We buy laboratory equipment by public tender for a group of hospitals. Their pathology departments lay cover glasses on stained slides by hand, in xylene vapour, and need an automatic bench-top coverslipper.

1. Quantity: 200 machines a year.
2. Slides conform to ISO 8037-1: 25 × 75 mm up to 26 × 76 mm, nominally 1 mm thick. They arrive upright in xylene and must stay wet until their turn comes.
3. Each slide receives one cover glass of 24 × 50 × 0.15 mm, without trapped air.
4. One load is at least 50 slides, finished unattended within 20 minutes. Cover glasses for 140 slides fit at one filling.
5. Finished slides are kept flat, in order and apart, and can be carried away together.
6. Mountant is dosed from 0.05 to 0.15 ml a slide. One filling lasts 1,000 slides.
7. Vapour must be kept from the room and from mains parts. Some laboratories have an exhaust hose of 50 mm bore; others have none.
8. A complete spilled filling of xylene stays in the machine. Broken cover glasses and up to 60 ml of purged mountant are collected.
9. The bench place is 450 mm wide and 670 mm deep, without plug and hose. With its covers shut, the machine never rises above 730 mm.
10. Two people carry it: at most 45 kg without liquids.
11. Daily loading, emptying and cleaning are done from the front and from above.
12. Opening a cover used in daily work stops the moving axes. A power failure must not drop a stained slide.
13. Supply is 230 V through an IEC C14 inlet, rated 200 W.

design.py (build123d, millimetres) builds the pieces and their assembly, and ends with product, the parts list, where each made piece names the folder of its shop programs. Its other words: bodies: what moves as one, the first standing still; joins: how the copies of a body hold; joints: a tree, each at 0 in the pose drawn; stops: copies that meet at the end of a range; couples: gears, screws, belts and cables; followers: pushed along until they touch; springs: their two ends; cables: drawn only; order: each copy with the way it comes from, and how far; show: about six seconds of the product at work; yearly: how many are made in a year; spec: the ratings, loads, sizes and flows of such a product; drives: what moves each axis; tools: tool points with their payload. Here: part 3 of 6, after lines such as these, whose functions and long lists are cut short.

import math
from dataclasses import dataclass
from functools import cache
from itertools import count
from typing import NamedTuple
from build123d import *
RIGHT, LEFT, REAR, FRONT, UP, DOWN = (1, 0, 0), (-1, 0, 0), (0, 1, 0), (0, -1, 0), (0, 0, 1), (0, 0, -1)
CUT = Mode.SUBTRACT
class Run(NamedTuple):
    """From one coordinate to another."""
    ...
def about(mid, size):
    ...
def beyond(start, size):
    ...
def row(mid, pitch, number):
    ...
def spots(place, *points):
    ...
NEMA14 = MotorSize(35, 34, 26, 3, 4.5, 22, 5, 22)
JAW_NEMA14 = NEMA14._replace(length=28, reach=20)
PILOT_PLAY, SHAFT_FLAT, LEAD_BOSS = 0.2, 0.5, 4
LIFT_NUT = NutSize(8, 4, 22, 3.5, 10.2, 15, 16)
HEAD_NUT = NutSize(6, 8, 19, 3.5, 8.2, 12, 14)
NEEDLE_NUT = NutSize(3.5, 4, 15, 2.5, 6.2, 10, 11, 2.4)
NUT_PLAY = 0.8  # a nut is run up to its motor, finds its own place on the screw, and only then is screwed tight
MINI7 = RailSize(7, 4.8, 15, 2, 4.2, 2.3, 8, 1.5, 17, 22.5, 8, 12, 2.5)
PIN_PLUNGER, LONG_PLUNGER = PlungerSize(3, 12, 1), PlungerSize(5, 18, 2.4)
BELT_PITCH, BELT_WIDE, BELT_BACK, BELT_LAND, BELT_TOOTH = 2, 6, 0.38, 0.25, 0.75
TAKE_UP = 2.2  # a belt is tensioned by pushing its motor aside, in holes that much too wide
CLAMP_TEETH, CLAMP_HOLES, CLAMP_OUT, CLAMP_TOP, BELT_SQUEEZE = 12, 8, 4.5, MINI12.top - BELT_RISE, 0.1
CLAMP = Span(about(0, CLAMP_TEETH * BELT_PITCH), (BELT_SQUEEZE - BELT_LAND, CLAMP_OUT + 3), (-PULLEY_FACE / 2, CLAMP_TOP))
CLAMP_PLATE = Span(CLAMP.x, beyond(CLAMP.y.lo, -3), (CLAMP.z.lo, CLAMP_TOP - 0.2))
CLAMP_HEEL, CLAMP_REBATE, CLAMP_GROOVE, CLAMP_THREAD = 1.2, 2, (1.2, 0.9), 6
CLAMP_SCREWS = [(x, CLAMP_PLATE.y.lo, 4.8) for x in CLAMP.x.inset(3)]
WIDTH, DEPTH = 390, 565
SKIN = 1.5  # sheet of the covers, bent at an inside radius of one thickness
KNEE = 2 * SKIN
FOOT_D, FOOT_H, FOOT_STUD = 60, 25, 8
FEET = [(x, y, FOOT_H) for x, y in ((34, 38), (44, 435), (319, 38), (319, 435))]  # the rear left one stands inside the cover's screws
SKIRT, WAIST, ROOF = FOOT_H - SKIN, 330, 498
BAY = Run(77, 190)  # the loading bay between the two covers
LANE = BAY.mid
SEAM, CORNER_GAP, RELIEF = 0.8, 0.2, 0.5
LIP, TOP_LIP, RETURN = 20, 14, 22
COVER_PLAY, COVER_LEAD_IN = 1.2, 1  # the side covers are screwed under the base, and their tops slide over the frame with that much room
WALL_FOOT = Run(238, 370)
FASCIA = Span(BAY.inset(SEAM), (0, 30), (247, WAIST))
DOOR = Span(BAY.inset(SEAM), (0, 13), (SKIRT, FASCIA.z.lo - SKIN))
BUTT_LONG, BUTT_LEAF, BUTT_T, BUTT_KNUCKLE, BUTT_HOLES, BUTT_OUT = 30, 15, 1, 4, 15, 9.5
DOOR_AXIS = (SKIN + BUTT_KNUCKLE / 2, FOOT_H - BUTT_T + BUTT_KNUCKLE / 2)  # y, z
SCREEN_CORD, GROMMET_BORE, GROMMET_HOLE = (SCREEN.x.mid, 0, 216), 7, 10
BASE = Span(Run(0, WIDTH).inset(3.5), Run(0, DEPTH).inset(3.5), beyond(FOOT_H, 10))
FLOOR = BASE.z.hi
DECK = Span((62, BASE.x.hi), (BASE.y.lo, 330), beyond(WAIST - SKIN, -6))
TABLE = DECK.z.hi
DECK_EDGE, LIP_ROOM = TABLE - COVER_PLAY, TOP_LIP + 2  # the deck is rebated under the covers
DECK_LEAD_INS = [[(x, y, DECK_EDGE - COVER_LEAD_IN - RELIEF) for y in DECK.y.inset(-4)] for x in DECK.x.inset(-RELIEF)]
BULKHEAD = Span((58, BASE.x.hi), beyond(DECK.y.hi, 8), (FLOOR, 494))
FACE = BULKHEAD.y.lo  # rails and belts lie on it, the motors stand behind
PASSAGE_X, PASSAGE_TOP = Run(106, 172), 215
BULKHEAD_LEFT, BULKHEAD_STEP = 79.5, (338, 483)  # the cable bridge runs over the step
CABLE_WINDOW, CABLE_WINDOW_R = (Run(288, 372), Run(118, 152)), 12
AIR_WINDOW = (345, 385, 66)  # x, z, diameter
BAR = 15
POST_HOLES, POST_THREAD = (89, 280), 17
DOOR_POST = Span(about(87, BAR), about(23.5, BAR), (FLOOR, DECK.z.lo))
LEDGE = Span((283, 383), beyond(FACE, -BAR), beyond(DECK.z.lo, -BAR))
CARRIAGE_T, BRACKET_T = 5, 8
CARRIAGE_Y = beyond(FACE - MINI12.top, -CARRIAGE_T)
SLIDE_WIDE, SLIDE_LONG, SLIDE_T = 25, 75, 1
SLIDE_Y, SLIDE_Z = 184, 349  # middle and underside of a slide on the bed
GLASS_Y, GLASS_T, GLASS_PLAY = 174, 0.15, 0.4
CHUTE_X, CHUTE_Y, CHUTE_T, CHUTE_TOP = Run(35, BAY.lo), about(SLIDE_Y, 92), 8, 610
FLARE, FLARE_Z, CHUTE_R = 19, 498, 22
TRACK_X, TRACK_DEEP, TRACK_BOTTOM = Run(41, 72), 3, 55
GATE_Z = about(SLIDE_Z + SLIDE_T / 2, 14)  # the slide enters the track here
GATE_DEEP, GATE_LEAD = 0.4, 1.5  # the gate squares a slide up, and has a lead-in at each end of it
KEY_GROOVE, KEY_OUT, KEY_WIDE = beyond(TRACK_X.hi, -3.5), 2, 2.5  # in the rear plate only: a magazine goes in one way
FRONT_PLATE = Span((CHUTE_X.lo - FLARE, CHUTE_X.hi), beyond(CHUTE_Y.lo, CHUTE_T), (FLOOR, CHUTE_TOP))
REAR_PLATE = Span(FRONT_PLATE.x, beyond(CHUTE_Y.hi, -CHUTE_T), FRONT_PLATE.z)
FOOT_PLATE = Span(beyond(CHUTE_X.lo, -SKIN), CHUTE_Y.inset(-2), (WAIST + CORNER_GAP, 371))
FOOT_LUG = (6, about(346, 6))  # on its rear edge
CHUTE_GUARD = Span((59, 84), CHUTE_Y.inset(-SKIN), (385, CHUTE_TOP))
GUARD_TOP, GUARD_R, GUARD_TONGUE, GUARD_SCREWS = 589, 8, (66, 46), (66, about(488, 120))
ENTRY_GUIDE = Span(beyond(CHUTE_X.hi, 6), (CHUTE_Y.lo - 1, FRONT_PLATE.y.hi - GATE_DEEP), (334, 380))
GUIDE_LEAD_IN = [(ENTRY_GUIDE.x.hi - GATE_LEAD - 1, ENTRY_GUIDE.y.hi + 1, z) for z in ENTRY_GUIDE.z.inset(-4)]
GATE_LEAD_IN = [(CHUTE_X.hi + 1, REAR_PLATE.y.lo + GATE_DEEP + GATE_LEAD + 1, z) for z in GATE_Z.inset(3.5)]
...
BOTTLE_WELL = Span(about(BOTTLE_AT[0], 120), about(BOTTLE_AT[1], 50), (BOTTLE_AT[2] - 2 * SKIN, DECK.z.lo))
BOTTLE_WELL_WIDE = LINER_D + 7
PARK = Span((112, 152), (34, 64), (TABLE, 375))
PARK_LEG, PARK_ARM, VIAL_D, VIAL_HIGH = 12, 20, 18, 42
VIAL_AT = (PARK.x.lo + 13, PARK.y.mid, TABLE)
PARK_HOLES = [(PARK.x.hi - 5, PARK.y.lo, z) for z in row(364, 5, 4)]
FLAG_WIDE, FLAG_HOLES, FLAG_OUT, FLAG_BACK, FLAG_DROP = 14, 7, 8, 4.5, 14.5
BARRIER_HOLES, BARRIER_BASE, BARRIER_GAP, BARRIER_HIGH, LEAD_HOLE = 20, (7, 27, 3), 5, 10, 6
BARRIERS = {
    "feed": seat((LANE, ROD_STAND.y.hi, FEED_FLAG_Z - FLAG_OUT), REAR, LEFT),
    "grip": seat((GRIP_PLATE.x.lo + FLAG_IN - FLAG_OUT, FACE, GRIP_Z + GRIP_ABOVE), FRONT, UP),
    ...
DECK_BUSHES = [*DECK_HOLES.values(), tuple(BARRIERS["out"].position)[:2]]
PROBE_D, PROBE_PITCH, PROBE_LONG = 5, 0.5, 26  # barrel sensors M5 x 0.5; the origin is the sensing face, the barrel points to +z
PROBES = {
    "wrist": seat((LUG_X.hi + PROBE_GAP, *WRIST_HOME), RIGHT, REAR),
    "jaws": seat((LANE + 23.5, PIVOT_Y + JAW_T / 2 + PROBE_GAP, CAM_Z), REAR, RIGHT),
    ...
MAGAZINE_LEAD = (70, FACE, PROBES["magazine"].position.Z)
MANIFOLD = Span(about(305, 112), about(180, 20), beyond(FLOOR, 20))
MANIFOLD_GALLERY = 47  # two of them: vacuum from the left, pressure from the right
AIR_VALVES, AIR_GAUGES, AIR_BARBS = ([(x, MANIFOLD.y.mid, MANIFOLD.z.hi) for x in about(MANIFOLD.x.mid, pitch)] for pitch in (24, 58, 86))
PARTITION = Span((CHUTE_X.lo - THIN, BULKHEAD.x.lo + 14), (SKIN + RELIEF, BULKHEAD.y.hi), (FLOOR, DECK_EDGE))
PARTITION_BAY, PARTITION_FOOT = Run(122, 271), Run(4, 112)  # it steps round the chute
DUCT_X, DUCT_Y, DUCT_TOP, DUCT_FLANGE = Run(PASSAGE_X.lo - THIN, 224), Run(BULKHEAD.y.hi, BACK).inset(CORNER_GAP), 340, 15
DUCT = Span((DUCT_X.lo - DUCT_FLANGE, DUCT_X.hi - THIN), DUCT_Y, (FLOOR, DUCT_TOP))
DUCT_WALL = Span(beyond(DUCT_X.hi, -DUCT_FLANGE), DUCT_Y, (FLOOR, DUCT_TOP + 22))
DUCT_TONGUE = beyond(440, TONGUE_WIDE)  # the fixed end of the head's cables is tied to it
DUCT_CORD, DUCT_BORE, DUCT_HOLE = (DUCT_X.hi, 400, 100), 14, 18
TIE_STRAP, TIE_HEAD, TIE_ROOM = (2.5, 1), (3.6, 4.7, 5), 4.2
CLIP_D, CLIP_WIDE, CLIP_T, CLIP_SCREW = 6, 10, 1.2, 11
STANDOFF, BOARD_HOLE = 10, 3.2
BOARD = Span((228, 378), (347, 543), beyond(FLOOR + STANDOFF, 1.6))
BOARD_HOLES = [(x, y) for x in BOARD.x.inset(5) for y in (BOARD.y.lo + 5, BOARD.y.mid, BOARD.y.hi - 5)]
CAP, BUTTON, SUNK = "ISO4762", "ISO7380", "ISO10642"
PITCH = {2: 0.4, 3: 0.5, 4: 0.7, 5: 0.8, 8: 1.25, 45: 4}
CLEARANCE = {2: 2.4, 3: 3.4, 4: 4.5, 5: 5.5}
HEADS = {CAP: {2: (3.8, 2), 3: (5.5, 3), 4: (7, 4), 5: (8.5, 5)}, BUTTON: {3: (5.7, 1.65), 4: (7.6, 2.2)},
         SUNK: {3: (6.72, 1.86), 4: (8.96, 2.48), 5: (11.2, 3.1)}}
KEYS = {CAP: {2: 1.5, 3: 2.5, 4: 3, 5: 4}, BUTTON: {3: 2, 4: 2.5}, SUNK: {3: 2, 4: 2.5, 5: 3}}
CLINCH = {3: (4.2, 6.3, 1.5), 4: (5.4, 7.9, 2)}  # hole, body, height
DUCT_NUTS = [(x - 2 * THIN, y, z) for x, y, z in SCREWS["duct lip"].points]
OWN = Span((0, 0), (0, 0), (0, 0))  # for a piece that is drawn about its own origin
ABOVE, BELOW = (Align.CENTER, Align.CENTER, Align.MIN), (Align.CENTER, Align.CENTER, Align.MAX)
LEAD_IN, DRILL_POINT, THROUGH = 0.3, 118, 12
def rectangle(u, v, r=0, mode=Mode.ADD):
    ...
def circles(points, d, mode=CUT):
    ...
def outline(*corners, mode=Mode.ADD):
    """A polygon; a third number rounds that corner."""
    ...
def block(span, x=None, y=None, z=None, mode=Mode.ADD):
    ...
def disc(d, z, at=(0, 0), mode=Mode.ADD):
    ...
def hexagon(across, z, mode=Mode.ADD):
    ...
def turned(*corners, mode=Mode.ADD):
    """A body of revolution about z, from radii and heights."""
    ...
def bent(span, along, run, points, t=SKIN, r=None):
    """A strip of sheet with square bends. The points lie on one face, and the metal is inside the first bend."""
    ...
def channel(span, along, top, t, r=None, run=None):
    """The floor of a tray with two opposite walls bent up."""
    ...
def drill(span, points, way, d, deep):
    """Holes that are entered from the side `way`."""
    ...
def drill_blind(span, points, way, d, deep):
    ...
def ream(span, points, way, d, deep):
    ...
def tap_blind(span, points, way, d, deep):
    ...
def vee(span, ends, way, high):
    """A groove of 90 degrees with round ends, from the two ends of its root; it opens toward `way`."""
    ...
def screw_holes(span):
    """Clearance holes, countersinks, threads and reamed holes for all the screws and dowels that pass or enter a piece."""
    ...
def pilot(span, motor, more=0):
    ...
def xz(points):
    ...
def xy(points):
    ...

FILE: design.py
@cache
def make_tube(d, long):
    with BuildPart() as tube:
        disc(d, (0, long))
        disc(d - 2 * SKIN, (0, long), mode=CUT)
    return tube.part


@cache
def make_duct():
    s = DUCT
    with BuildPart() as duct:
        bent(s, "y", s.y, [(s.x.hi, DUCT_TOP - DUCT_FLANGE), (s.x.hi, DUCT_TOP), (DUCT_X.lo, DUCT_TOP), (DUCT_X.lo, FLOOR + THIN), (s.x.lo, FLOOR + THIN)], THIN)
        drill(s, DUCT_NUTS, LEFT, CLINCH[3][0], THIN)
        screw_holes(s)
    return duct.part


@cache
def make_duct_wall():
    s = DUCT_WALL
    with BuildPart() as wall:
        bent(s, "y", s.y, [(s.x.hi, DUCT_TOP), (s.x.hi, FLOOR), (s.x.lo, FLOOR)], THIN)
        with BuildSketch(s.side(s.x.hi - THIN)):
            outline((DUCT_TONGUE.lo, DUCT_TOP), (DUCT_TONGUE.hi, DUCT_TOP), (DUCT_TONGUE.hi, s.z.hi, 3), (DUCT_TONGUE.lo, s.z.hi, 3))
        extrude(amount=THIN)
        drill(s, [DUCT_CORD], RIGHT, DUCT_HOLE, THIN)
        screw_holes(s)
    return wall.part


@cache
def make_partition():
    s, side, bay = PARTITION, BULKHEAD.x.lo, PARTITION_BAY
    with BuildPart() as partition:
        bent(s, "z", s.z, [(side, s.y.lo), (side, bay.lo), (CHUTE_X.lo, bay.lo), (CHUTE_X.lo, bay.hi), (side, bay.hi), (side, s.y.hi)], THIN)
        block(s, y=(s.y.lo, PARTITION_FOOT.hi + SKIN), z=beyond(FLOOR, KNEE), mode=CUT)
        bent(s, "y", PARTITION_FOOT, [(side - THIN, FLOOR + LIP), (side - THIN, FLOOR), (s.x.hi, FLOOR)], THIN)
        screw_holes(s)
    return partition.part


# ---------------------------------------------------------------- frame

@cache
def make_base():
    s, recess, notch = BASE, DOOR_AXIS[0] + BUTT_KNUCKLE + 1, DOOR.y.hi + SKIN
    with BuildPart() as base:
        with BuildSketch(s.plan()):
            rectangle(s.x, s.y, 2)
            rectangle(BAY.inset(-2), (0, recess), 0, CUT)  # the door swings here
            for x in DOOR.x.inset(SKIN / 2):
                rectangle(about(x, 2 * (2 + SEAM) + SKIN), (-notch, notch), 2, CUT)
        extrude(amount=s.z.size)
        drill(s, FEET, DOWN, FOOT_STUD, s.z.size)
        drill(s, [(x, y, FLOOR) for x, y in BOARD_HOLES], UP, 3, s.z.size)
        screw_holes(s)
    return base.part

@cache
def make_bulkhead():
    s, lip = BULKHEAD, Run(TABLE, WAIST).inset(-2.5)
    with BuildPart() as bulkhead:
        with BuildSketch(s.front()):
            outline((s.x.lo, FLOOR), (s.x.hi, FLOOR), (s.x.hi, s.z.hi, 2), (BULKHEAD_STEP[0], s.z.hi, 4), (*BULKHEAD_STEP, 4),
                    (BULKHEAD_LEFT, BULKHEAD_STEP[1], 4), (BULKHEAD_LEFT, DECK_EDGE), (s.x.lo, DECK_EDGE, 2))
            rectangle(PASSAGE_X, (0, PASSAGE_TOP), 6, CUT)
            rectangle(about(WIDTH, 2 * LIP_ROOM), lip, 2, CUT)
            rectangle(*CABLE_WINDOW, CABLE_WINDOW_R, CUT)
            circles([AIR_WINDOW[:2]], AIR_WINDOW[2])
            circles(xz([BARRIERS["grip"].position, BARRIERS["cross"].position, MAGAZINE_LEAD]), LEAD_HOLE)
        extrude(amount=s.y.size)
        for motor in (GRIP_MOTOR, CROSS_MOTOR):
            pilot(s, motor, TAKE_UP)
        drill(s, GRIP_GUIDE.ends + CROSS_GUIDE.ends + BALANCE_ANCHORS[1:], FRONT, 3, s.y.size)
        screw_holes(s)
    return bulkhead.part


@cache
def make_deck():
    s, grip, chute = DECK, GRIP_MOTOR.at[0] + 13, CHUTE_Y.lo - RELIEF
    with BuildPart() as deck:
        with BuildSketch(s.plan()):
            outline((s.x.lo, s.y.lo, 2), (s.x.hi, s.y.lo, 2), (s.x.hi, s.y.hi), (grip, s.y.hi), (grip, DECK_REAR, 4), (WALL_FOOT.lo, DECK_REAR, 2),
                    (WALL_FOOT.lo, WELL_Y.hi, 4), (WELL_X.hi, WELL_Y.hi, 2), (WELL_X.hi, WELL_Y.lo, 4), (WELL_X.lo, WELL_Y.lo, 4),
                    (WELL_X.lo, WELL_Y.hi, 2), (DECK_LEFT, WELL_Y.hi, 2), (DECK_LEFT, chute, 4), (s.x.lo, chute, 2))
            circles(xy([BOTTLE_AT]), LINER_D + 2 * RELIEF)
            rectangle(WASTE_BOX.x.inset(-THIN - WASTE_PLAY), WASTE_BOX.y.inset(-WASTE_PLAY), 1, CUT)
            circles(DECK_BUSHES, LEAD_HOLE + 2)
        extrude(amount=s.z.size)
        with BuildSketch(s.plan(DECK_EDGE)):
            rectangle((0, FASCIA.x.lo), (0, DEPTH))
            outline((BAY.hi - 4, -LIP), (WIDTH, -LIP), (WIDTH, DEPTH), (WIDTH - LIP_ROOM, DEPTH), (WIDTH - LIP_ROOM, LIP_ROOM, 24), (BAY.hi - 4, LIP_ROOM, 6.5))
        extrude(amount=COVER_PLAY, mode=CUT)
        for root in DECK_LEAD_INS:
            vee(s, root, UP, 2 * COVER_LEAD_IN)
        pilot(s, OUT_MOTOR, TAKE_UP)
        drill(s, OUT_GUIDE.ends, UP, 3, s.z.size)
        drill(s, spots(PROBES["slide"], (0, 0, 0)), UP, PROBE_D, PROBE_LONG)
        screw_holes(s)
    return deck.part


@cache
def make_post():
    high = DOOR_POST.z.size
    with BuildPart() as post:
        Box(BAR, BAR, high, align=ABOVE)
        tap_blind(OWN, [(0, 0, 0)], DOWN, 5, POST_THREAD)
        tap_blind(OWN, [(0, 0, high)], UP, 5, POST_THREAD)
        drill(OWN, [(0, BAR / 2, z - FLOOR) for z in POST_HOLES], REAR, 4, BAR)
    return post.part


@cache
def make_door_post():
    s = DOOR_POST
    with BuildPart() as post:
        block(s)
        tap_blind(s, [(s.x.mid, s.y.mid, s.z.lo)], DOWN, 5, POST_THREAD)
        tap_blind(s, [(s.x.mid, s.y.mid, s.z.hi)], UP, 5, POST_THREAD)
        screw_holes(s)
    return post.part


@cache
def make_ledge():
    with BuildPart() as ledge:
        block(LEDGE)
        screw_holes(LEDGE)
    return ledge.part


@cache
def make_stay():
    with BuildPart() as stay:
        block(STAY)
        screw_holes(STAY)
    return stay.part


# ---------------------------------------------------------------- chute and magazine lift

def chute_plate(s, inner):
    """A side of the chute; the magazines run in the track on its inner face."""
    with BuildSketch(s.front()) as side:
        outline((CHUTE_X.lo, FLOOR), (CHUTE_X.hi, FLOOR), (CHUTE_X.hi, CHUTE_TOP, CHUTE_R), (s.x.lo, CHUTE_TOP, 1.5), (CHUTE_X.lo, FLARE_Z, 40))
    extrude(side.sketch, CHUTE_T)
    with BuildSketch(s.front(inner)) as track:
        outline((TRACK_X.lo, TRACK_BOTTOM, 7), (TRACK_X.hi, TRACK_BOTTOM, 7), (TRACK_X.hi, CHUTE_TOP), (TRACK_X.lo - FLARE, CHUTE_TOP), (TRACK_X.lo, FLARE_Z, 40))
    extrude(track.sketch, TRACK_DEEP, both=True, mode=CUT)
    block(s, (TRACK_X.mid, CHUTE_X.hi), about(inner, 2 * GATE_DEEP), GATE_Z, CUT)
    screw_holes(s)


@cache
def make_front_chute_plate():
    with BuildPart() as plate:
        chute_plate(FRONT_PLATE, FRONT_PLATE.y.hi)
    return plate.part


@cache
def make_rear_chute_plate():
    s = REAR_PLATE
    with BuildPart() as plate:
        chute_plate(s, s.y.lo)
        with BuildSketch(s.front(s.y.lo + TRACK_DEEP + KEY_OUT)):
            rectangle(KEY_GROOVE, (FORK_TOP - 2.5, CHUTE_TOP + 5), 1.6)
        extrude(amount=KEY_OUT, mode=CUT)
        vee(s, GATE_LEAD_IN, FRONT, 2 * GATE_LEAD)
        drill(s, spots(PROBES["magazine"], (0, 0, PROBE_LONG)), REAR, PROBE_D, PROBE_LONG + 1)
    return plate.part


@cache
def make_foot_plate():
    s = FOOT_PLATE
    with BuildPart() as plate:
        with BuildSketch(s.side()):
            rectangle(s.y, s.z, 2)
            rectangle(about(s.y.hi, 2 * FOOT_LUG[0]), FOOT_LUG[1], 2)
        extrude(amount=SKIN)
        screw_holes(s)
    return plate.part


@cache
def make_entry_guide():
    s = ENTRY_GUIDE
    with BuildPart() as guide:
        with BuildSketch(s.side()):
            rectangle(s.y, s.z, 1)
        extrude(amount=s.x.size)
        vee(s, GUIDE_LEAD_IN, RIGHT, 2 * GATE_LEAD)
        screw_holes(s)
    return guide.part


@cache
def make_riser_guard():
    s, side = RISER_GUARD, BAY.lo - SKIN
    with BuildPart() as guard:
        bent(s, "z", RISER_FLANGE, [(s.x.lo, s.y.lo), (BAY.lo, s.y.lo), (BAY.lo, s.y.hi)])
        bent(s, "y", (s.y.lo + KNEE, s.y.hi), [(side, s.z.lo), (side, s.z.hi), (s.x.hi, s.z.hi)])
        screw_holes(s)
    return guard.part


@cache
def make_chute_guard():
    s, root, tip = CHUTE_GUARD, about(SLIDE_Y, GUARD_TONGUE[0]), about(SLIDE_Y, GUARD_TONGUE[1])
    with BuildPart() as guard:
        bent(s, "z", (s.z.lo, GUARD_TOP), [(s.x.lo, s.y.lo), (s.x.hi, s.y.lo), (s.x.hi, s.y.hi), (s.x.lo, s.y.hi)])
        fillet(guard.edges().filter_by(Axis.Y).group_by(Axis.X)[0], GUARD_R)
        with BuildSketch(s.side(s.x.hi - SKIN)):
            outline((root.lo, GUARD_TOP), (root.hi, GUARD_TOP), (tip.hi, CHUTE_TOP, 4), (tip.lo, CHUTE_TOP, 4))
        extrude(amount=SKIN)
        screw_holes(s)
    return guard.part


@cache
def make_magazine():
    high = MAGAZINE_HIGH - 2 * STACKING_RIB[1]
    inside, wide, deep = high - 2 * MAGAZINE_WALL, MAGAZINE_WIDE - 2 * MAGAZINE_WALL, MAGAZINE_DEEP - MAGAZINE_WALL
    mouth = Plane.XY.offset(MAGAZINE_DEEP)
    with BuildPart() as magazine:
        with BuildSketch(mouth):
            Rectangle(MAGAZINE_WIDE, high)
        extrude(amount=-MAGAZINE_DEEP, taper=DRAFT)
        with BuildSketch(mouth):  # the key
            rectangle(about(MAGAZINE_WIDE / 2, 2 * KEY_OUT), about(0, inside))
        extrude(amount=-KEY_WIDE, taper=DRAFT)
        for x in about(0, STACKING_RIBS):  # the magazines stand on these, one on the other
            with BuildSketch(Plane.YZ.offset(x)):
                rectangle(about(0, MAGAZINE_HIGH), (0, MAGAZINE_DEEP))
            extrude(amount=STACKING_RIB[0] / 2, both=True)
        with BuildSketch(mouth):
            Rectangle(wide - 2 * SHELF_OUT, inside)
        extrude(amount=-deep, taper=DRAFT, mode=CUT)
        with BuildSketch(mouth):
            with Locations(*[(0, SHELF_FIRST - MAGAZINE_HIGH / 2 + k * SHELF_PITCH) for k in range(-1, SLOTS)]):  # the lowest only cores the foot out
                Rectangle(wide, SHELF_GAP)
        extrude(amount=-deep, taper=DRAFT, mode=CUT)
        with BuildSketch(mouth):  # lead-in
            Rectangle(wide + 2 * MOUTH_FLARE, inside)
        extrude(amount=-MOUTH_FLARE - 0.1, taper=45, mode=CUT)
    return magazine.part


@cache
def make_lift_shelf():
    s = LIFT_SHELF
    with BuildPart() as shelf:
        with BuildSketch(s.plan()):
            outline((s.x.lo, s.y.lo, 4), (s.x.hi, s.y.lo, 4), (s.x.hi, FACE), (s.x.lo, FACE))
        extrude(amount=BRACKET_T)
        pilot(s, LIFT_MOTOR)
        screw_holes(s)
    return shelf.part


@cache
def make_lift_block():
    s = LIFT_BLOCK
    with BuildPart() as lift:
        block(s, y=CARRIAGE_Y)
        block(s, LIFT_LEDGE_X, s.y, LIFT_LEDGE_Z)
        drill(s, [(LIFT_X, LIFT_Y, s.z.hi)], UP, LIFT_NUT.barrel + NUT_PLAY, LIFT_LEDGE_Z.size)
        screw_holes(s)
    return lift.part


@cache
def make_steady():
    s = STEADY
    with BuildPart() as steady:
        with BuildSketch(s.plan()):
            rectangle(s.x, (LIFT_Y, FACE))
            circles([(LIFT_X, LIFT_Y)], s.x.size, Mode.ADD)
        extrude(amount=BRACKET_T)
        ream(s, [(LIFT_X, LIFT_Y, s.z.hi)], UP, LIFT_NUT.screw + 2, BRACKET_T)
        screw_holes(s)
    return steady.part


@cache
def make_fork():
    s, knee = FORK, FORK_TOP - HEAVY_T - HEAVY_R
    with BuildPart() as fork:
        with BuildSketch(s.side(s.x.hi - HEAVY_T)):
            outline((s.y.lo, s.z.lo), (FORK_RISER.hi, s.z.lo, 8), (FORK_RISER.hi, LIFT_LEDGE_Z.lo, 3), (s.y.hi, LIFT_LEDGE_Z.lo, 2), (s.y.hi, s.z.hi, 2),
                    (FORK_RISER.lo, s.z.hi, 12), (FORK_RISER.lo, knee, 8), (s.y.lo, knee))
        extrude(amount=HEAVY_T)
        bent(s, "y", (s.y.lo, 2 * SLIDE_Y - s.y.lo), [(s.x.hi, s.z.lo), (s.x.hi, FORK_TOP), (s.x.lo, FORK_TOP)], HEAVY_T, HEAVY_R)
        screw_holes(s)
    return fork.part


# ---------------------------------------------------------------- bath feed

@cache
def make_rod_stand():
    s = ROD_STAND
    with BuildPart() as stand:
        with BuildSketch(s.front()):
            outline((s.x.lo, FLOOR), (s.x.hi, FLOOR), (s.x.hi, s.z.hi, 6), (s.x.lo, s.z.hi, 6))
            rectangle(PAN.x.inset(-1), (0, PAN.z.hi + 3), 3, CUT)
        extrude(amount=s.y.size)
        ream(s, [(x, s.y.hi, ROD_Z) for x in ROD_X], REAR, ROD_D, s.y.size)
        for x, way in zip(s.x, (LEFT, RIGHT)):  # set screws
            drill(s, [(x, s.y.mid, ROD_Z)], way, 4, ROD_X.lo - s.x.lo)
        drill(s, [FEED_BUFFER], REAR, 3, s.y.size)
        screw_holes(s)
    return stand.part


def drive_stand(s):
    with BuildSketch(s.side()) as side:
        outline((s.y.lo, FLOOR), (s.y.hi, FLOOR), (s.y.hi, s.z.hi, 5), (s.y.lo, s.z.hi, 5))
    extrude(side.sketch, BRACKET_T)
    screw_holes(s)


@cache
def make_motor_stand():
    with BuildPart() as stand:
        drive_stand(MOTOR_STAND)
        pilot(MOTOR_STAND, FEED_MOTOR, TAKE_UP)
    return stand.part


@cache
def make_idler_stand():
    with BuildPart() as stand:
        drive_stand(IDLER_STAND)
    return stand.part


@cache
def make_carrier():
    s = CARRIER
    with BuildPart() as carrier:
        block(s)
        for y, way in zip(s.y, (FRONT, REAR)):
            ream(s, [(x, y, ROD_Z) for x in ROD_X], way, BUSH_D, s.y.size)
        drill(s, FEED_BELT.clamp_holes(s.x.size), LEFT, 6, CARRIER_BORE)
        screw_holes(s)
    return carrier.part


@cache
def make_tray():
    s, inside, floor, corner = TRAY, TRAY.x.inset(TRAY_RIM), BATH.z.lo, 2.6
    with BuildPart() as tray:
        block(s)
        block(s, SEAT_X, SEAT_Y.inset(SUMP[0] / 2), (floor, s.z.hi), CUT)
        block(s, inside, SEAT_Y.inset(SUMP[0] / 2), (floor + SEAT_SLOPE, s.z.hi), CUT)  # gathers what runs down the bath
        block(s, inside, (s.y.lo, SEAT_Y.lo + SUMP[0] / 2), (floor + TRAY_LIP, s.z.hi), CUT)
        with BuildSketch(s.plan(floor - SUMP[1])):
            for y in SEAT_Y.inset(SUMP[0] / 2):
                rectangle(inside, about(y, SUMP[0]), corner)
            rectangle(about(LANE, GUTTER), SEAT_Y)
        extrude(amount=s.z.size, mode=CUT)
        for root in SEAT_SLOPES:
            vee(s, root, UP, SEAT_SLOPE)
        drill(s, [(LANE, CARRIER.y.hi + 10, floor)], UP, DRAIN, HEAVY_T)
        drill(s, [BATH_PLUNGER.position], FRONT, LONG_PLUNGER.d, TRAY_END)
        screw_holes(s)
    return tray.part


@cache
def make_drip_pan():
    with BuildPart() as pan:
        channel(PAN, "y", PAN.z.hi, THIN, run=PAN.y)
    return pan.part


@cache
def make_pan_end():
    s = PAN_END
    with BuildPart() as end:
        with BuildSketch(s.front()):
            outline((s.x.lo, FLOOR, 2 * THIN), (s.x.hi, FLOOR, 2 * THIN), (s.x.hi, s.z.hi), (s.x.lo, s.z.hi))
        extrude(amount=THIN)
    return end.part


@cache
def make_bath_shell():
    s, grips = BATH, BATH.y.inset(-HANDLE_OUT)
    front, rear = ([(grip, s.z.hi - HANDLE_DOWN), (grip, s.z.hi), (wall, s.z.hi), (wall, s.z.lo + THIN)] for grip, wall in zip(grips, s.y.inset(THIN)))
    with BuildPart() as shell:
        bent(s, "x", s.x, front + rear[::-1], THIN)
    return shell.part


def welded_side(s):
    outline((s.y.lo, s.z.lo, 2 * THIN), (s.y.hi, s.z.lo, 2 * THIN), (s.y.hi, s.z.hi), (s.y.lo, s.z.hi))


def notch(across, mouth, floor, lead):
    """A notch in a sketch's upper or lower edge, with a lead-in."""
    neck = mouth + math.copysign(lead, floor - mouth)
    outline((across.lo - lead, mouth), (across.lo, neck), (across.lo, floor), (across.hi, floor), (across.hi, neck), (across.hi + lead, mouth), mode=CUT)


@cache
def make_bath_side():
    s = BATH_SIDE
    with BuildPart() as side:
        with BuildSketch(s.side()):
            welded_side(s)
            for y, wide in zip(ADAPTER.y.inset(THIN / 2), RIM_NOTCHES):
                notch(about(y, wide), s.z.hi, RIM_NOTCH_Z, HOOK_LEAD)
        extrude(amount=THIN)
    return side.part


@cache
def make_adapter():
    s, rim, mouth = ADAPTER, ADAPTER.z.lo + ADAPTER_SIDE, RACK_NOTCH / 2 + NOTCH_LEAD
    with BuildPart() as adapter:
        channel(s, "y", rim, THIN)
        channel(s, "x", s.z.hi, THIN)
        with BuildSketch(s.side()):
            for y in about(BATH_Y, RACK_CENTRES):
                rectangle(about(y, RACK_NOTCH), about(rim, 2 * NOTCH_DEEP), 1)
                outline((y - mouth, rim), (y, rim - mouth), (y + mouth, rim))
        extrude(amount=s.x.size, mode=CUT)
        with BuildSketch(s.front(s.y.lo + THIN), s.front()):
            rectangle((BATH_SIDE.x.lo - HOOK_OUT, LANE), HOOK_Z, 1)
            notch(about(BATH_SIDE.x.mid, HOOK_SLIT), HOOK_Z.lo, RIM_NOTCH_Z + 1, HOOK_LEAD)
        extrude(amount=THIN)
        drill(s, [(LANE, s.y.lo, s.z.hi - 10)], FRONT, 14, s.y.size)  # finger holes
        drill(s, [(LANE, y, s.z.lo) for y in row(BATH_Y, 28, 8)], DOWN, 14, THIN)  # drains
    return adapter.part


@cache
def make_rack_window():
    """The room over the bar that the slides stand on."""
    with BuildPart() as window:
        for z, size in ((RACK_WALL, RACK_BAR), (RACK_HIGH, RACK_WINDOW)):
            with BuildSketch(Plane.XY.offset(z)):
                Rectangle(*size)
        loft()
    return window.part


@cache
def make_rack():
    with BuildPart() as rack:
        with BuildSketch(Plane.XY.offset(RACK_KEY_Z)) as waist:
            Rectangle(RACK_WIDE, RACK_LONG)
        extrude(amount=RACK_HIGH - RACK_KEY_Z, taper=RACK_DRAFT)
        extrude(waist.sketch, -RACK_KEY_Z, taper=RACK_DRAFT)
        chamfer(rack.faces().sort_by(Axis.Z)[0].edges(), RACK_EDGE)
        with BuildSketch(Plane.XY.offset(RACK_KEY_Z)):
            Rectangle(ADAPTER.x.size, RACK_KEY)
        extrude(amount=RACK_HIGH - RACK_KEY_Z, taper=RACK_DRAFT)
        with BuildSketch(Plane.XY.offset(RACK_THROAT)) as throat:
            with Locations(*[(0, y) for y in row(0, RACK_PITCH, SLOTS)]):
                Rectangle(RACK_INSIDE, RACK_SLOT)
            Rectangle(RACK_INSIDE - 2 * RACK_RIB, (SLOTS - 1) * RACK_PITCH)
        extrude(amount=RACK_HIGH - RACK_THROAT, taper=-RACK_LEAD_ANGLE, mode=CUT)
        extrude(throat.sketch, -RACK_THROAT, taper=-RACK_DRAFT, mode=CUT)  # open below, so that the xylene drains
        block(OWN, about(0, RACK_BAR[0]), about(0, RACK_WINDOW[1]), (0, RACK_WALL))
        add(make_rack_window(), mode=CUT)
    return rack.part


@cache
def make_sensor_plate():
    s = SENSOR_PLATE
    with BuildPart() as plate:
        bent(s, "y", s.y, [(s.x.lo, s.z.hi), (s.x.lo, FLOOR), (s.x.hi, FLOOR)], HEAVY_T, HEAVY_R)
        fillet(plate.edges().filter_by(Axis.X).group_by(Axis.Z)[-1], 4)
        screw_holes(s)
    return plate.part


@cache
def make_flag():
    out = FLAG_OUT + THIN / 2
    with BuildPart() as flag:
        bent(OWN, "x", about(0, FLAG_WIDE), [(-FLAG_BACK, THIN), (out, THIN), (out, THIN - FLAG_DROP)], THIN)
        drill(OWN, [(x, 0, THIN) for x in about(0, FLAG_HOLES)], UP, CLEARANCE[3], THIN)
    return flag.part


@cache
def make_belt_clamp():
    s = CLAMP
    with BuildPart() as clamp:
        block(s)
        block(s, y=(s.y.lo, BELT_BACK), z=(s.z.lo, s.z.hi - CLAMP_HEEL), mode=CUT)
        block(s, y=(CLAMP_OUT, s.y.hi), z=beyond(s.z.lo, CLAMP_REBATE), mode=CUT)  # passes over a motor's screws
        drill(s, CLAMP_SCREWS, FRONT, 3, THROUGH)
        tap_blind(s, [(x, CLAMP_OUT, CLAMP_TOP) for x in about(0, CLAMP_HOLES)], UP, 3, CLAMP_THREAD)
    return clamp.part


@cache
def make_clamp_plate():
    s, (wide, deep) = CLAMP_PLATE, CLAMP_GROOVE
    with BuildPart() as plate:
        with BuildSketch(s.plan()):
            rectangle(s.x, s.y)
            with Locations(*[(x, s.y.hi) for x in row(0, BELT_PITCH, CLAMP_TEETH)]):
                Rectangle(wide, 2 * deep, mode=CUT)
        extrude(amount=s.z.size)
        drill(s, CLAMP_SCREWS, FRONT, CLEARANCE[3], s.y.size)
    return plate.part


# ---------------------------------------------------------------- gripper

@cache
def make_grip_plate():
    s, spine, wing = GRIP_PLATE, SPINE_X.hi, about(GRIP_Z, 36)
    with BuildPart() as plate:
        with BuildSketch(s.front()):
            outline((SPINE_X.lo, s.z.lo, 4), (spine, s.z.lo, 4), (spine, wing.lo, 6), (s.x.hi, wing.lo, 3), (s.x.hi, wing.hi, 3), (spine, wing.hi, 6),
                    (spine, s.z.hi, 3), (s.x.lo, s.z.hi), (s.x.lo, wing.lo, 10), (SPINE_X.lo, wing.lo - 14, 10))
        extrude(amount=CARRIAGE_T)
        drill(s, BALANCE_ANCHORS[:1], REAR, 3, CARRIAGE_T)
        screw_holes(s)
    return plate.part


@cache
def make_wrist_block():
    s, room = WRIST, NEMA14.side / 2 + 1.5
    with BuildPart() as wrist:
        with BuildSketch(s.side()):
            outline((s.y.lo, s.z.lo, 4), (s.y.hi, s.z.lo), (s.y.hi, WRIST_SHOULDER), (WRIST_HEAD_Y, WRIST_SHOULDER, 8), (WRIST_HEAD_Y, s.z.hi, 6), (s.y.lo, s.z.hi, 14))
        extrude(amount=s.x.size)
        with BuildSketch(s.side(WRIST_MOTOR.at[0])):  # the motor's seat
            rectangle((0, PIVOT_Y + room), (0, WRIST_MOTOR.at[2] + room), 5.5)
        extrude(amount=s.x.size, mode=CUT)
        pilot(s, WRIST_MOTOR, TAKE_UP)
        for x, way in zip(s.x, (LEFT, RIGHT)):
            ream(s, [(x, PIVOT_Y, PIVOT_Z)], way, BEARING_SEAT, s.x.size)
        drill(s, [(s.x.hi, *WRIST_HOME)], RIGHT, PROBE_D, s.x.size)
        screw_holes(s)
    return wrist.part


@cache
def make_wrist_shaft():
    big, small, groove = (SHAFT_D - SHAFT_PLAY) / 2, SHAFT_SEAT / 2, CLIP_GROOVE / 2
    with BuildPart() as shaft:
        turned((0, 0), (big - LEAD_IN, 0), (big, LEAD_IN), (big, SHAFT_SHOULDER), (small, SHAFT_SHOULDER), (small, SHAFT_GROOVE.lo), (groove, SHAFT_GROOVE.lo),
               (groove, SHAFT_GROOVE.hi), (small, SHAFT_GROOVE.hi), (small, SHAFT_LONG - LEAD_IN), (small - LEAD_IN, SHAFT_LONG), (0, SHAFT_LONG))
        block(OWN, (-SHAFT_D, SHAFT_FLAT - SHAFT_D / 2), about(0, SHAFT_D), (0, SHAFT_FLAT_LONG), CUT)
    return shaft.part


@cache
def make_gripper_body():
    s = GRIPPER
    with BuildPart() as body:
        with BuildSketch(s.front()):
            outline((s.x.lo, s.z.lo, 3), (s.x.hi, s.z.lo), (s.x.hi, s.z.hi, 3), (s.x.lo + 11, s.z.hi, 3), (s.x.lo, JAW_RAIL_Z + 9, 3))
        extrude(amount=s.y.size)
        block(s, (s.x.lo, LUG_X.lo), (s.y.lo, GRIPPER_FACE), s.z, CUT)
        pilot(s, JAW_MOTOR)
        ream(s, [(s.x.hi, PIVOT_Y, PIVOT_Z)], RIGHT, SHAFT_D, LUG_X.size)
        drill(s, [(LUG_X.mid, s.y.lo, PIVOT_Z)], FRONT, 4, PIVOT_Y - s.y.lo)  # set screw
        drill(s, spots(PROBES["jaws"], (0, 0, 0)), FRONT, PROBE_D, PROBE_LONG)
        screw_holes(s)
    return body.part

@cache
def make_cam():
    (x, y), flat = LOBE_CENTRE, CAM_WIDE / 2
    tip = x + math.sqrt(LOBE_R ** 2 - (flat + y) ** 2)
    with BuildPart() as cam:
        with BuildSketch():
            with BuildLine():
                for side in (1, -1):
                    RadiusArc((side * x, side * flat), (side * tip, -side * flat), LOBE_R)
                    Line((side * tip, -side * flat), (-side * x, -side * flat))
            make_face()
        extrude(amount=CAM_LONG, dir=UP)
        ream(OWN, [(0, 0, 0)], DOWN, JAW_NEMA14.shaft, CAM_LONG)
        drill(OWN, [(CAM_WIDE, 0, CAM_SET)], RIGHT, 3, CAM_WIDE)
    return cam.part


@cache
def make_jaw():
    grip, tip, pad = SLIDE_WIDE / 2, -PIVOT_TO_SLIDE - FINGER_GRIP, Run(*about(JAW_RAIL_Z - PIVOT_Z, 20))
    top, wide, lip = CAM_Z - PIVOT_Z + 8, about(JAW_BLOCK, 15), FINGER_GROOVE[0][0] - FINGER_VEE
    with BuildPart() as jaw:
        with BuildSketch(Plane.XZ):
            outline((lip, tip + 2), (lip + 2, tip), (grip + JAW_FINGER, tip, 1.5), (grip + JAW_FINGER, pad.lo - 4), (wide.hi, pad.lo),
                    (wide.hi, top, 2), (JAW_EAR, top, 1), (JAW_EAR, pad.hi + 2), (wide.lo, pad.hi), (wide.lo, pad.lo), (lip, pad.lo - 2))
            circles([(x, z) for x in about(JAW_BLOCK, MINI7.along) for z in about(pad.mid, MINI7.across)], CLEARANCE[2])
            circles([(JAW_POST, CAM_Z - PIVOT_Z)], 3)
        extrude(amount=JAW_T / 2, both=True)
        vee(OWN, FINGER_GROOVE, LEFT, FINGER_VEE + RELIEF)
    return jaw.part


# ---------------------------------------------------------------- head

@cache
def make_head_plate():
    s = HEAD_PLATE
    with BuildPart() as plate:
        with BuildSketch(s.front()):
            outline((s.x.lo, s.z.lo, 3), (s.x.hi, s.z.lo, 3), (s.x.hi, HEAD_PLATE_STEP[1], 4), (*HEAD_PLATE_STEP, 4), (HEAD_PLATE_STEP[0], s.z.hi, 4), (s.x.lo, s.z.hi, 4))
        extrude(amount=CARRIAGE_T)
        screw_holes(s)
    return plate.part


@cache
def make_head_shelf():
    s = HEAD_SHELF
    with BuildPart() as shelf:
        with BuildSketch(s.plan()):
            outline((s.x.lo, s.y.lo, 4), (s.x.hi, s.y.lo, 4), (s.x.hi, s.y.hi), (s.x.lo, s.y.hi))
        extrude(amount=BRACKET_T)
        pilot(s, HEAD_MOTOR)
        screw_holes(s)
    return shelf.part


@cache
def make_nut_block():
    s, side = NUT_BLOCK, NUT_BLOCK.x.lo + NUT_BLOCK_WIDE
    with BuildPart() as nut:
        block(s, (s.x.lo, side))
        block(s, s.x, WING_Y)  # carries the flag
        drill(s, [(STACK_X, s.y.mid, s.z.hi)], UP, HEAD_NUT.barrel + NUT_PLAY, s.z.size)
        screw_holes(s)
    return nut.part


@cache
def make_head_arm():
    s, neck, root, (front, rear), beam = ARM, ARM.x.lo + ARM_NECK, NUT_BLOCK.x.lo + NUT_BLOCK_WIDE, ARM_PADDLE, (HEAD_X - 6, NEEDLE_BRACKET.y.hi)
    with BuildPart() as arm:
        with BuildSketch(s.plan()):
            outline((s.x.lo, s.y.lo, 4), (ARM_SLOT.lo, s.y.lo, 4), (ARM_SLOT.lo, rear, 1.5), (ARM_SLOT.hi, rear, 8), (ARM_SLOT.hi, front, 4),
                    (s.x.hi, front, 4), (s.x.hi, rear, 3), (beam[0], rear, 3), (*beam, 4), (neck, beam[1], 10),
                    (neck, NUT_BLOCK.y.lo - 2, 14), (root, NUT_BLOCK.y.lo - 2, 3), (root, s.y.hi, 3),
                    (NUT_BLOCK.x.lo, s.y.hi, 3), (NUT_BLOCK.x.lo, ARM_CRANK.hi, 6), (s.x.lo, ARM_CRANK.lo, 6))
            circles([(STACK_X, NUT_BLOCK.y.mid)], HEAD_NUT.screw + 2)
            circles(xy([HEAD_BARB]), BARB_ROOM)
            rectangle(beyond(GLASS_SENSOR[0] - 3.5, 20), about(GLASS_SENSOR[1], 7), 3, CUT)
        extrude(amount=s.z.size)
        drill(s, [(*ROCK_SPRING_AT[:2], s.z.lo)], DOWN, ROCK_SPRING.outer + 0.5, ROCK_SEAT.hi - s.z.lo)
        drill(s, NEEDLE_GUIDE.ends[:1], UP, 3, s.z.size)
        screw_holes(s)
    return arm.part


@cache
def make_cable_bridge():
    s, tongue = BRIDGE, BRIDGE.x.lo + TONGUE_WIDE
    with BuildPart() as bridge:
        bent(s, "x", s.x, [(s.y.lo, s.z.lo), (s.y.lo, s.z.hi), (s.y.hi, s.z.hi)], THIN)
        with BuildSketch(s.plan()):
            outline((tongue, s.y.hi), (tongue, FACE + 16, 8), (s.x.hi, FACE), (s.x.hi, s.y.hi))
        extrude(amount=s.z.size, mode=CUT)
        screw_holes(s)
    return bridge.part


@cache
def make_hanger():
    s = HANGER
    with BuildPart() as hanger:
        block(s)
        block(s, about(HEAD_X, TAB_WIDE + 0.1), s.y, (s.z.lo, HEAD_TOP + 2), CUT)
        ream(s, [(s.x.hi, ROCK_Y, z) for z in (ROCK_Z, STOP_Z)], RIGHT, ROCK_PIN[0] - PRESS, s.x.size)
        screw_holes(s)
    return hanger.part


@cache
def make_head_block():
    s, tab, step, shelf = HEAD_BLOCK, about(HEAD_X, TAB_WIDE), HANGER.y.lo - 2, HANGER.z.lo - HEAD_FLOAT - 0.4
    with BuildPart() as head:
        with BuildSketch(s.side()):
            rectangle(s.y, (CUP_Z, HEAD_TOP))
            circles([(SOLE_Y, s.z.lo + SOLE_R)], 2 * SOLE_R, Mode.INTERSECT)
        extrude(amount=s.x.size)
        for x in (s.x.lo, tab.hi):  # the tab that the hanger straddles
            with BuildSketch(s.side(x)):
                rectangle(beyond(step, s.y.size), beyond(shelf, s.z.size), 2.2)
            extrude(amount=s.x.hi - tab.hi, mode=CUT)
        with BuildSketch(s.side()):
            for y, z in PIN_SLOTS:
                rectangle(y, z, ROCK_PIN[0] / 2)
        extrude(amount=s.x.size, mode=CUT)
        drill(s, CUPS, UP, CUP_WELL, CUP_LONG + 1)
        drill(s, [HEAD_BARB], UP, PORT_D, HEAD_TOP - CUPS[0][2])
        drill(s, CUPS[1:], DOWN, PORT_D, PORT_DEEP)
        drill_blind(s, CUPS[1:], DOWN, PORT_D - PITCH[PORT_D], GALLERY_Z + GALLERY_PLUG / 2 - CUPS[1][2])
        drill(s, [(HEAD_X, s.y.lo, GALLERY_Z)], FRONT, GALLERY_PLUG - PITCH[GALLERY_PLUG], CUPS[1][1] - s.y.lo)
        drill(s, [(HEAD_X, s.y.lo, GALLERY_Z)], FRONT, GALLERY_PLUG, GALLERY_PLUG + 1)
        drill(s, [(*GLASS_SENSOR[:2], HEAD_TOP)], UP, PROBE_D, s.z.size)
        drill(s, [(*ROCK_SPRING_AT[:2], HEAD_TOP)], UP, ROCK_SPRING.outer + 0.5, HEAD_TOP - ROCK_SEAT.lo)
    return head.part


@cache
def make_needle_slide():
    s = NEEDLE_SLIDE
    with BuildPart() as slide:
        with BuildSketch(s.plan()):
            outline((s.x.lo, s.y.lo), (s.x.hi, s.y.lo, 5), (s.x.hi, SOCKET.y.hi, 5), (SLIDE_WEB.hi, SOCKET.y.hi, 3.5), (SLIDE_WEB.hi, s.y.hi), (s.x.lo, s.y.hi))
        extrude(amount=s.z.size)
        block(s, (SLIDE_WEB.hi, s.x.hi), s.y, (SOCKET.z.hi, s.z.hi), CUT)
        block(s, (s.x.lo, SLIDE_WEB.lo), s.y, (s.z.lo, SLIDE_BODY_Z.lo), CUT)
        ream(s, [NEEDLE_AT], UP, HOLDER_D, SOCKET.z.size)
        drill(s, [NEEDLE_NUT_PLACE.position], FRONT, NEEDLE_NUT.barrel + NUT_PLAY, s.y.size)
        screw_holes(s)
    return slide.part


@cache
def make_needle_bracket():
    s = NEEDLE_BRACKET
    with BuildPart() as bracket:
        with BuildSketch(s.front()):
            outline((s.x.lo, s.z.lo), (s.x.hi, s.z.lo), (s.x.hi, s.z.hi, 20), (s.x.lo, s.z.hi, 3))
        extrude(amount=BRACKET_T)
        pilot(s, NEEDLE_MOTOR)
        drill(s, [PROBES[name].position for name in ("needle", "stroke")], FRONT, PROBE_D, PROBE_LONG)
        screw_holes(s)
    return bracket.part


@cache
def make_needle_holder():
    shank, collar, top, bore, edge = (HOLDER_D - HOLDER_PLAY) / 2, HOLDER_COLLAR[0] / 2, HOLDER_COLLAR[1], PORT_D / 2, HOLDER_EDGE
    with BuildPart() as holder:
        turned((bore, -HOLDER_BELOW), (shank - edge, -HOLDER_BELOW), (shank, edge - HOLDER_BELOW), (shank, 0), (collar, 0), (collar, top - edge), (collar - edge, top), (bore, top))
        turned(*[(r, z) for r, run in ((HOLDER_GROOVE_D / 2, HOLDER_GROOVE), (shank, HOLDER_GROOVE[::-1])) for z in run], mode=CUT)
    return holder.part


# ---------------------------------------------------------------- outfeed and deck

@cache
def make_bed():
    s, root, right, notch = BED, 2 * OUT_X - BED.x.hi, NEST_X.hi + FENCE, (NEST_X.hi - 2, PUSHER_Y.hi + 3)
    with BuildPart() as bed:
        with BuildSketch(s.plan()):
            outline((root, s.y.lo, 2), (s.x.hi, s.y.lo, 2), (s.x.hi, NECK_Y.hi, 2), (notch[0], NECK_Y.hi, 1), (*notch, 1), (right, notch[1]),
                    (right, s.y.hi), (s.x.lo, s.y.hi), (s.x.lo, NECK_Y.lo), (root, NECK_Y.lo, 10))
        extrude(amount=s.z.size)
        with BuildSketch(s.front()):
            rectangle(NEST_X, (SLIDE_Z, s.z.hi))
            outline(*[(x, s.z.hi - FENCE_LEAD) for x in NEST_X], *[(x, s.z.hi) for x in NEST_X.inset(-FENCE_LEAD)[::-1]])
            rectangle((BED_STEP, s.x.hi), (BED_TOP, s.z.hi))
        extrude(amount=s.y.size, mode=CUT)
        screw_holes(s)
    return bed.part


@cache
def make_positioner():
    s, (x, y, deep) = POSITIONER, DRIP_WELL
    with BuildPart() as positioner:
        block(s, z=(TABLE, POSITIONER_FOOT))
        block(s, (PUSHER.position.X, s.x.hi), PUSHER_Y)
        with BuildSketch(s.plan(POSITIONER_FOOT)):
            rectangle(x, y, 3.2)
        extrude(amount=-deep, mode=CUT)
        drill(s, [PUSHER.position], LEFT, PIN_PLUNGER.d, PIN_PLUNGER.long)
        screw_holes(s)
    return positioner.part


@cache
def make_bed_block():
    s = BED_BLOCK
    with BuildPart() as spacer:
        with BuildSketch(s.plan()):
            rectangle(s.x, s.y, 2)
        extrude(amount=BRACKET_T)
        screw_holes(s)
    return spacer.part


@cache
def make_idler_spacer():
    with BuildPart() as spacer:
        disc(SPACER_D, (0, SPACER_LONG))
        disc(SPACER_BORE, (0, SPACER_LONG), mode=CUT)
    return spacer.part


@cache
def make_work_guard():
    s = WORK_GUARD
    with BuildPart() as guard:
        bent(s, "x", s.x, [(s.y.lo + WORK_GUARD_FOOT, TABLE), (s.y.lo, TABLE), (s.y.lo, TABLE + WORK_GUARD_FOOT)])
        bent(s, "x", s.x, [(s.y.lo, TABLE + KNEE), (s.y.lo, s.z.hi), (s.y.hi, s.z.hi)], SKIN, WORK_GUARD_R - SKIN)
        screw_holes(s)
    return guard.part


@cache
def make_glass_station():
    s = STATION
    with BuildPart() as station:
        with BuildSketch(s.plan()):
            rectangle(s.x, s.y, 3)
        extrude(amount=s.z.size)
        block(s, s.x, GLASS_BOX.y.inset(-RELIEF), (GLASS_BOX.z.lo - RELIEF, s.z.hi), CUT)
        with BuildSketch(s.plan()):
            rectangle((0, STATION_STEP[0]), (STATION_STEP[1], DEPTH), 4.2)
        extrude(amount=STATION_STEP[2] - TABLE, mode=CUT)
        drill_blind(s, PINS, UP, PIN_CORE, PIN_IN + 1)
        ream(s, PINS, UP, PIN_HOLE, PIN_IN)
        screw_holes(s)
    return station.part


@cache
def make_pin():
    r = PIN_D / 2
    with BuildPart() as pin:
        turned((0, -PIN_IN), (r - LEAD_IN, -PIN_IN), (r, LEAD_IN - PIN_IN), (r, PIN_OUT - PIN_POINT), (PIN_TIP / 2, PIN_OUT), (0, PIN_OUT))
    return pin.part


@cache
def make_glass_box():
    s, pocket, (relief, inside) = GLASS_BOX, GLASS_POCKET, BOX_CORNER
    with BuildPart() as box:
        block(s)
        with BuildSketch(s.plan(STATION.z.hi)):  # the ears
            rectangle(s.x, STATION.y, 3)
            circles(xy(PINS[:1]), BOX_HOLE)
            with Locations(*xy(PINS[1:])):
                SlotOverall(BOX_SLOT, BOX_HOLE, rotation=90, mode=CUT)
        extrude(amount=s.z.hi - STATION.z.hi)
        with BuildSketch(s.plan(STACK_Z)):
            rectangle(pocket.x, pocket.y)
            rectangle(s.x, about(GLASS_Y, FINGER_SLOT))
            circles([(x, y) for x in pocket.x.inset(inside) for y in pocket.y.inset(inside)], relief, Mode.ADD)
        extrude(amount=pocket.z.size, mode=CUT)
        with BuildSketch(s.plan(s.z.hi - BOX_LEAD_IN)):
            rectangle(pocket.x, pocket.y, inside)
        extrude(amount=BOX_LEAD_IN, taper=-45, mode=CUT)
    return box.part


@cache
def make_waste_box():
    s, ears = WASTE_BOX, WASTE_BOX.y.inset(-WASTE_EAR)
    front, rear = ([(ear, s.z.hi), (wall, s.z.hi), (wall, s.z.lo + THIN)] for ear, wall in zip(ears, s.y.inset(THIN)))
    with BuildPart() as box:
        bent(s, "x", s.x, front + rear[::-1], THIN)
    return box.part


@cache
def make_waste_side():
    with BuildPart() as side:
        with BuildSketch(WASTE_SIDE.side()):
            welded_side(WASTE_SIDE)
        extrude(amount=THIN)
    return side.part


@cache
def make_bottle_well():
    s, inner, floor = BOTTLE_WELL, about(BOTTLE_AT[0], BOTTLE_WELL_WIDE).inset(SKIN), BOTTLE_WELL.z.lo + SKIN
    with BuildPart() as well:
        bent(s, "y", s.y, [(s.x.lo, s.z.hi), (inner.lo, s.z.hi), (inner.lo, floor), (inner.hi, floor), (inner.hi, s.z.hi), (s.x.hi, s.z.hi)])
        screw_holes(s)
    return well.part


@cache
def make_liner_floor():
    with BuildPart() as floor:
        disc(LINER_D, (-SKIN, 0))
    return floor.part


@cache
def make_park_bracket():
    s, leg, arm = PARK, PARK.x.hi - PARK_LEG, PARK.z.hi - PARK_ARM
    with BuildPart() as bracket:
        with BuildSketch(s.front()):
            outline((leg, TABLE), (s.x.hi, TABLE), (s.x.hi, s.z.hi, 2), (s.x.lo, s.z.hi, 2), (s.x.lo, arm), (leg, arm, 5.5))
        extrude(amount=s.y.size)
        drill(s, [(*VIAL_AT[:2], s.z.hi)], UP, VIAL_D + 0.5, s.z.size)
        drill_blind(s, PARK_HOLES, FRONT, CLEARANCE[3], 3)
        screw_holes(s)
    return bracket.part


@cache
def make_manifold():
    s, core, ports = MANIFOLD, PORT_D - PITCH[PORT_D], [*AIR_VALVES, *AIR_GAUGES, *AIR_BARBS]
    with BuildPart() as manifold:
        block(s)
        for x, way in zip(s.x, (LEFT, RIGHT)):
            drill_blind(s, [(x, s.y.mid, s.z.mid)], way, core, MANIFOLD_GALLERY)
            drill(s, [(x, s.y.mid, s.z.mid)], way, PORT_D, PORT_DEEP)
        drill(s, ports, UP, core, s.z.size / 2)
        drill(s, ports, UP, PORT_D, PORT_DEEP)
        screw_holes(s)
    return manifold.part


@cache
def make_controller_board():
    with BuildPart() as board:
        with BuildSketch(BOARD.plan()):
            rectangle(BOARD.x, BOARD.y)
            circles(BOARD_HOLES, BOARD_HOLE)
        extrude(amount=BOARD.z.size)
    return board.part


@cache
def make_spring(coil):
    with BuildPart() as spring:
        disc(coil.outer, (0, coil.fitted))
        disc(coil.outer - 2 * coil.wire, (0, coil.fitted), mode=CUT)
    return spring.part


# ---------------------------------------------------------------- bought: fasteners

@cache
def make_screw(kind, d, length):
    (head, high), r, tip = HEADS[kind][d], d / 2, d / 8
    shank = [(0, -length), (r - tip, -length), (r, tip - length)]
    with BuildPart() as screw:
        if kind == CAP:
            turned(*shank, (r, 0), (head / 2, 0), (head / 2, high * 0.9), (head / 2 - high * 0.1, high), (0, high))
        elif kind == BUTTON:
            with BuildSketch(Plane.XZ):
                with BuildLine():
                    Polyline((head / 4, high), (0, high), *shank, (r, 0), (head / 2, 0), (head / 2, high * 0.15))
                    RadiusArc((head / 2, high * 0.15), (head / 4, high), -head / 2)
                make_face()
            revolve(axis=Axis.Z)
        else:
            turned(*shank, (r, -high), (head / 2, 0), (0, 0))
        hexagon(KEYS[kind][d], beyond(0 if kind == SUNK else high, -high * 0.55), CUT)
    return screw.part


@cache
def make_set_screw(d, length):
    with BuildPart() as screw:
        turned((0, -length), (d * 3 / 8, -length), (d / 2, d / 8 - length), (d / 2, 0), (0, 0))
        hexagon(d / 2, (-d / 2, 0), CUT)
    return screw.part


@cache
def make_nut(d=3, across=5.5, high=2.4):
    with BuildPart() as nut:
        hexagon(across, (0, high))
        disc(d, (0, high), mode=CUT)
    return nut.part


@cache
def make_nylon_insert_nut():
    with BuildPart() as nut:
        hexagon(5.5, (0, 2.4))
        turned((0, 2.4), (2.6, 2.4), (2.6, 3.6), (2.2, 4), (0, 4))
        disc(3, (0, 4), mode=CUT)
    return nut.part


@cache
def make_toothed_washer(d):
    with BuildPart() as washer:
        with BuildSketch():
            Circle(d)
            Circle(d / 2 + 0.15, mode=CUT)
            with PolarLocations(d, 6):
                Rectangle(d / 2, d / 3, mode=CUT)
        extrude(amount=0.5)
    return washer.part


@cache
def make_washer(d, t):
    with BuildPart() as washer:
        disc(d, (0, t))
        disc(3.2, (0, t), mode=CUT)
    return washer.part


@cache
def make_clinch_nut(d):
    shank, body, high = CLINCH[d]
    with BuildPart() as nut:
        turned((d / 2, -0.9), (shank / 2, -0.9), (shank / 2, 0), (body / 2, 0), (body / 2, high), (d / 2, high))
    return nut.part


@cache
def make_stud():
    with BuildPart() as stud:
        turned((0, 0), (2.25, 0), (2.25, 0.75), (2, 1), (1.33, 1), (1.33, 2), (1.5, 2), (1.5, 5.7), (1.2, 6), (0, 6))
    return stud.part


@cache
def make_standoff():
    with BuildPart() as standoff:
        hexagon(5.5, (0, STANDOFF))
        disc(3, (-6, 0))
        disc(3, beyond(STANDOFF, -6), mode=CUT)
    return standoff.part


@cache
def make_dowel(d, long):
    r, edge = d / 2, d / 10
    with BuildPart() as dowel:
        turned((0, 0), (r - edge, 0), (r, edge), (r, long - edge), (r - edge, long), (0, long))
    return dowel.part


@cache
def make_plunger(size):
    r, edge = size.d / 2, size.d / 10
    with BuildPart() as plunger:
        turned((0, -size.long), (r - edge, -size.long), (r, edge - size.long), (r, -edge), (r - edge, 0), (0, 0))
        disc(size.nose + 0.06, (-size.long * 0.7, 0), mode=CUT)
        block(OWN, about(0, size.d), about(0, size.d / 7), beyond(-size.long, size.d / 6), CUT)
    return plunger.part


@cache
def make_plunger_pin(size):
    r = size.nose / 2
    with BuildPart() as pin:
        turned((0, -size.long / 3), (r, -size.long / 3), (r, 0, 0.8 * r), (0, 0))
    return pin.part


@cache
def make_e_clip():
    with BuildPart() as clip:
        with BuildSketch():
            Circle(5.5)
            Circle(2.5, mode=CUT)
            outline((0, -2.05), (2.5, -2.05), (6, -3), (6, 3), (2.5, 2.05), (0, 2.05), mode=CUT)
        extrude(amount=0.7)
    return clip.part


@cache
def make_anchor():
    with BuildPart() as anchor:
        disc(ANCHOR_NECK, (-3, ANCHOR_LONG))
        hexagon(5.5, (0, 1.5))
        drill(OWN, [(ANCHOR_NECK, 0, ANCHOR_EYE)], RIGHT, 1.4, 2 * ANCHOR_NECK)
    return anchor.part


@cache
def make_buffer(d, long):
    with BuildPart() as buffer:
        turned((0, -5), (1.5, -5), (1.5, 0), (d / 2, 0), (d / 2, long, 1), (0, long))
    return buffer.part


@cache
def make_foot():
    r, top = FOOT_D / 2, -SKIN
    with BuildPart() as foot:
        turned((0, -FOOT_H), (r, -FOOT_H, 1), (r, top), (13, top), (13, 0), (FOOT_STUD / 2, 0), (FOOT_STUD / 2, 9), (0, 9))
    return foot.part


@cache
def make_bumper():
    with BuildPart() as bumper:
        turned((0, 0), (4, 0), (3.35, -1.5), (0, -1.5))
    return bumper.part


@cache
def make_grommet(panel, bore_d=GROMMET_BORE, hole_d=GROMMET_HOLE):
    bore, hole = bore_d / 2, hole_d / 2
    with BuildPart() as grommet:
        turned((bore, 2), (hole + 2, 2, 1), (hole + 2, 0), (hole, 0), (hole, -panel), (hole + 2, -panel), (hole + 2, -panel - 2, 1), (bore, -panel - 2))
    return grommet.part


@cache
def make_grommet_strip():
    s, (x, z), wall, lip = BULKHEAD, CABLE_WINDOW, 1, 2
    with BuildPart() as strip:
        for y, out in ((s.y, 0), (beyond(s.y.lo, -wall), lip), (beyond(s.y.hi, wall), lip)):
            with BuildSketch(s.front(y.hi)):
                rectangle(x.inset(-out), z.inset(-out), CABLE_WINDOW_R + out)
                rectangle(x.inset(wall), z.inset(wall), CABLE_WINDOW_R - wall, CUT)
            extrude(amount=y.size)
    return strip.part


@cache
def make_cable_tie(wide, thick):
    (strap, t), x, z = TIE_STRAP, about(0, wide), Run(0, thick + TIE_ROOM)
    with BuildPart() as tie:
        with BuildSketch(Plane.XZ):
            rectangle(x.inset(-t), z.inset(-t), t)
            rectangle(x, z, 0, CUT)
        extrude(amount=strap / 2, both=True)
        block(OWN, beyond(x.hi + t, TIE_HEAD[0]), about(0, TIE_HEAD[1]), about(z.mid, TIE_HEAD[2]))
    return tie.part


@cache
def make_cable_clip():
    middle = [(0, CLIP_T + CLIP_D / 2)]
    with BuildPart() as clip:
        with BuildSketch(Plane.XZ):
            circles(middle, CLIP_D + 2 * CLIP_T, Mode.ADD)
            rectangle((0, CLIP_SCREW + CLIP_WIDE / 2), (0, 2 * CLIP_T))
            circles(middle, CLIP_D)
        extrude(amount=CLIP_WIDE / 2, both=True)
        disc(4.4, (0, 2 * CLIP_T), (CLIP_SCREW, 0), CUT)
    return clip.part


@cache
def make_o_ring():
    bore, cord = O_RING
    with BuildPart() as ring:
        Torus((bore + cord) / 2, cord / 2)
    return ring.part


# ---------------------------------------------------------------- bought: motors, guides and belts

SHAFT_INSIDE, RUNNING = 12, 0.1
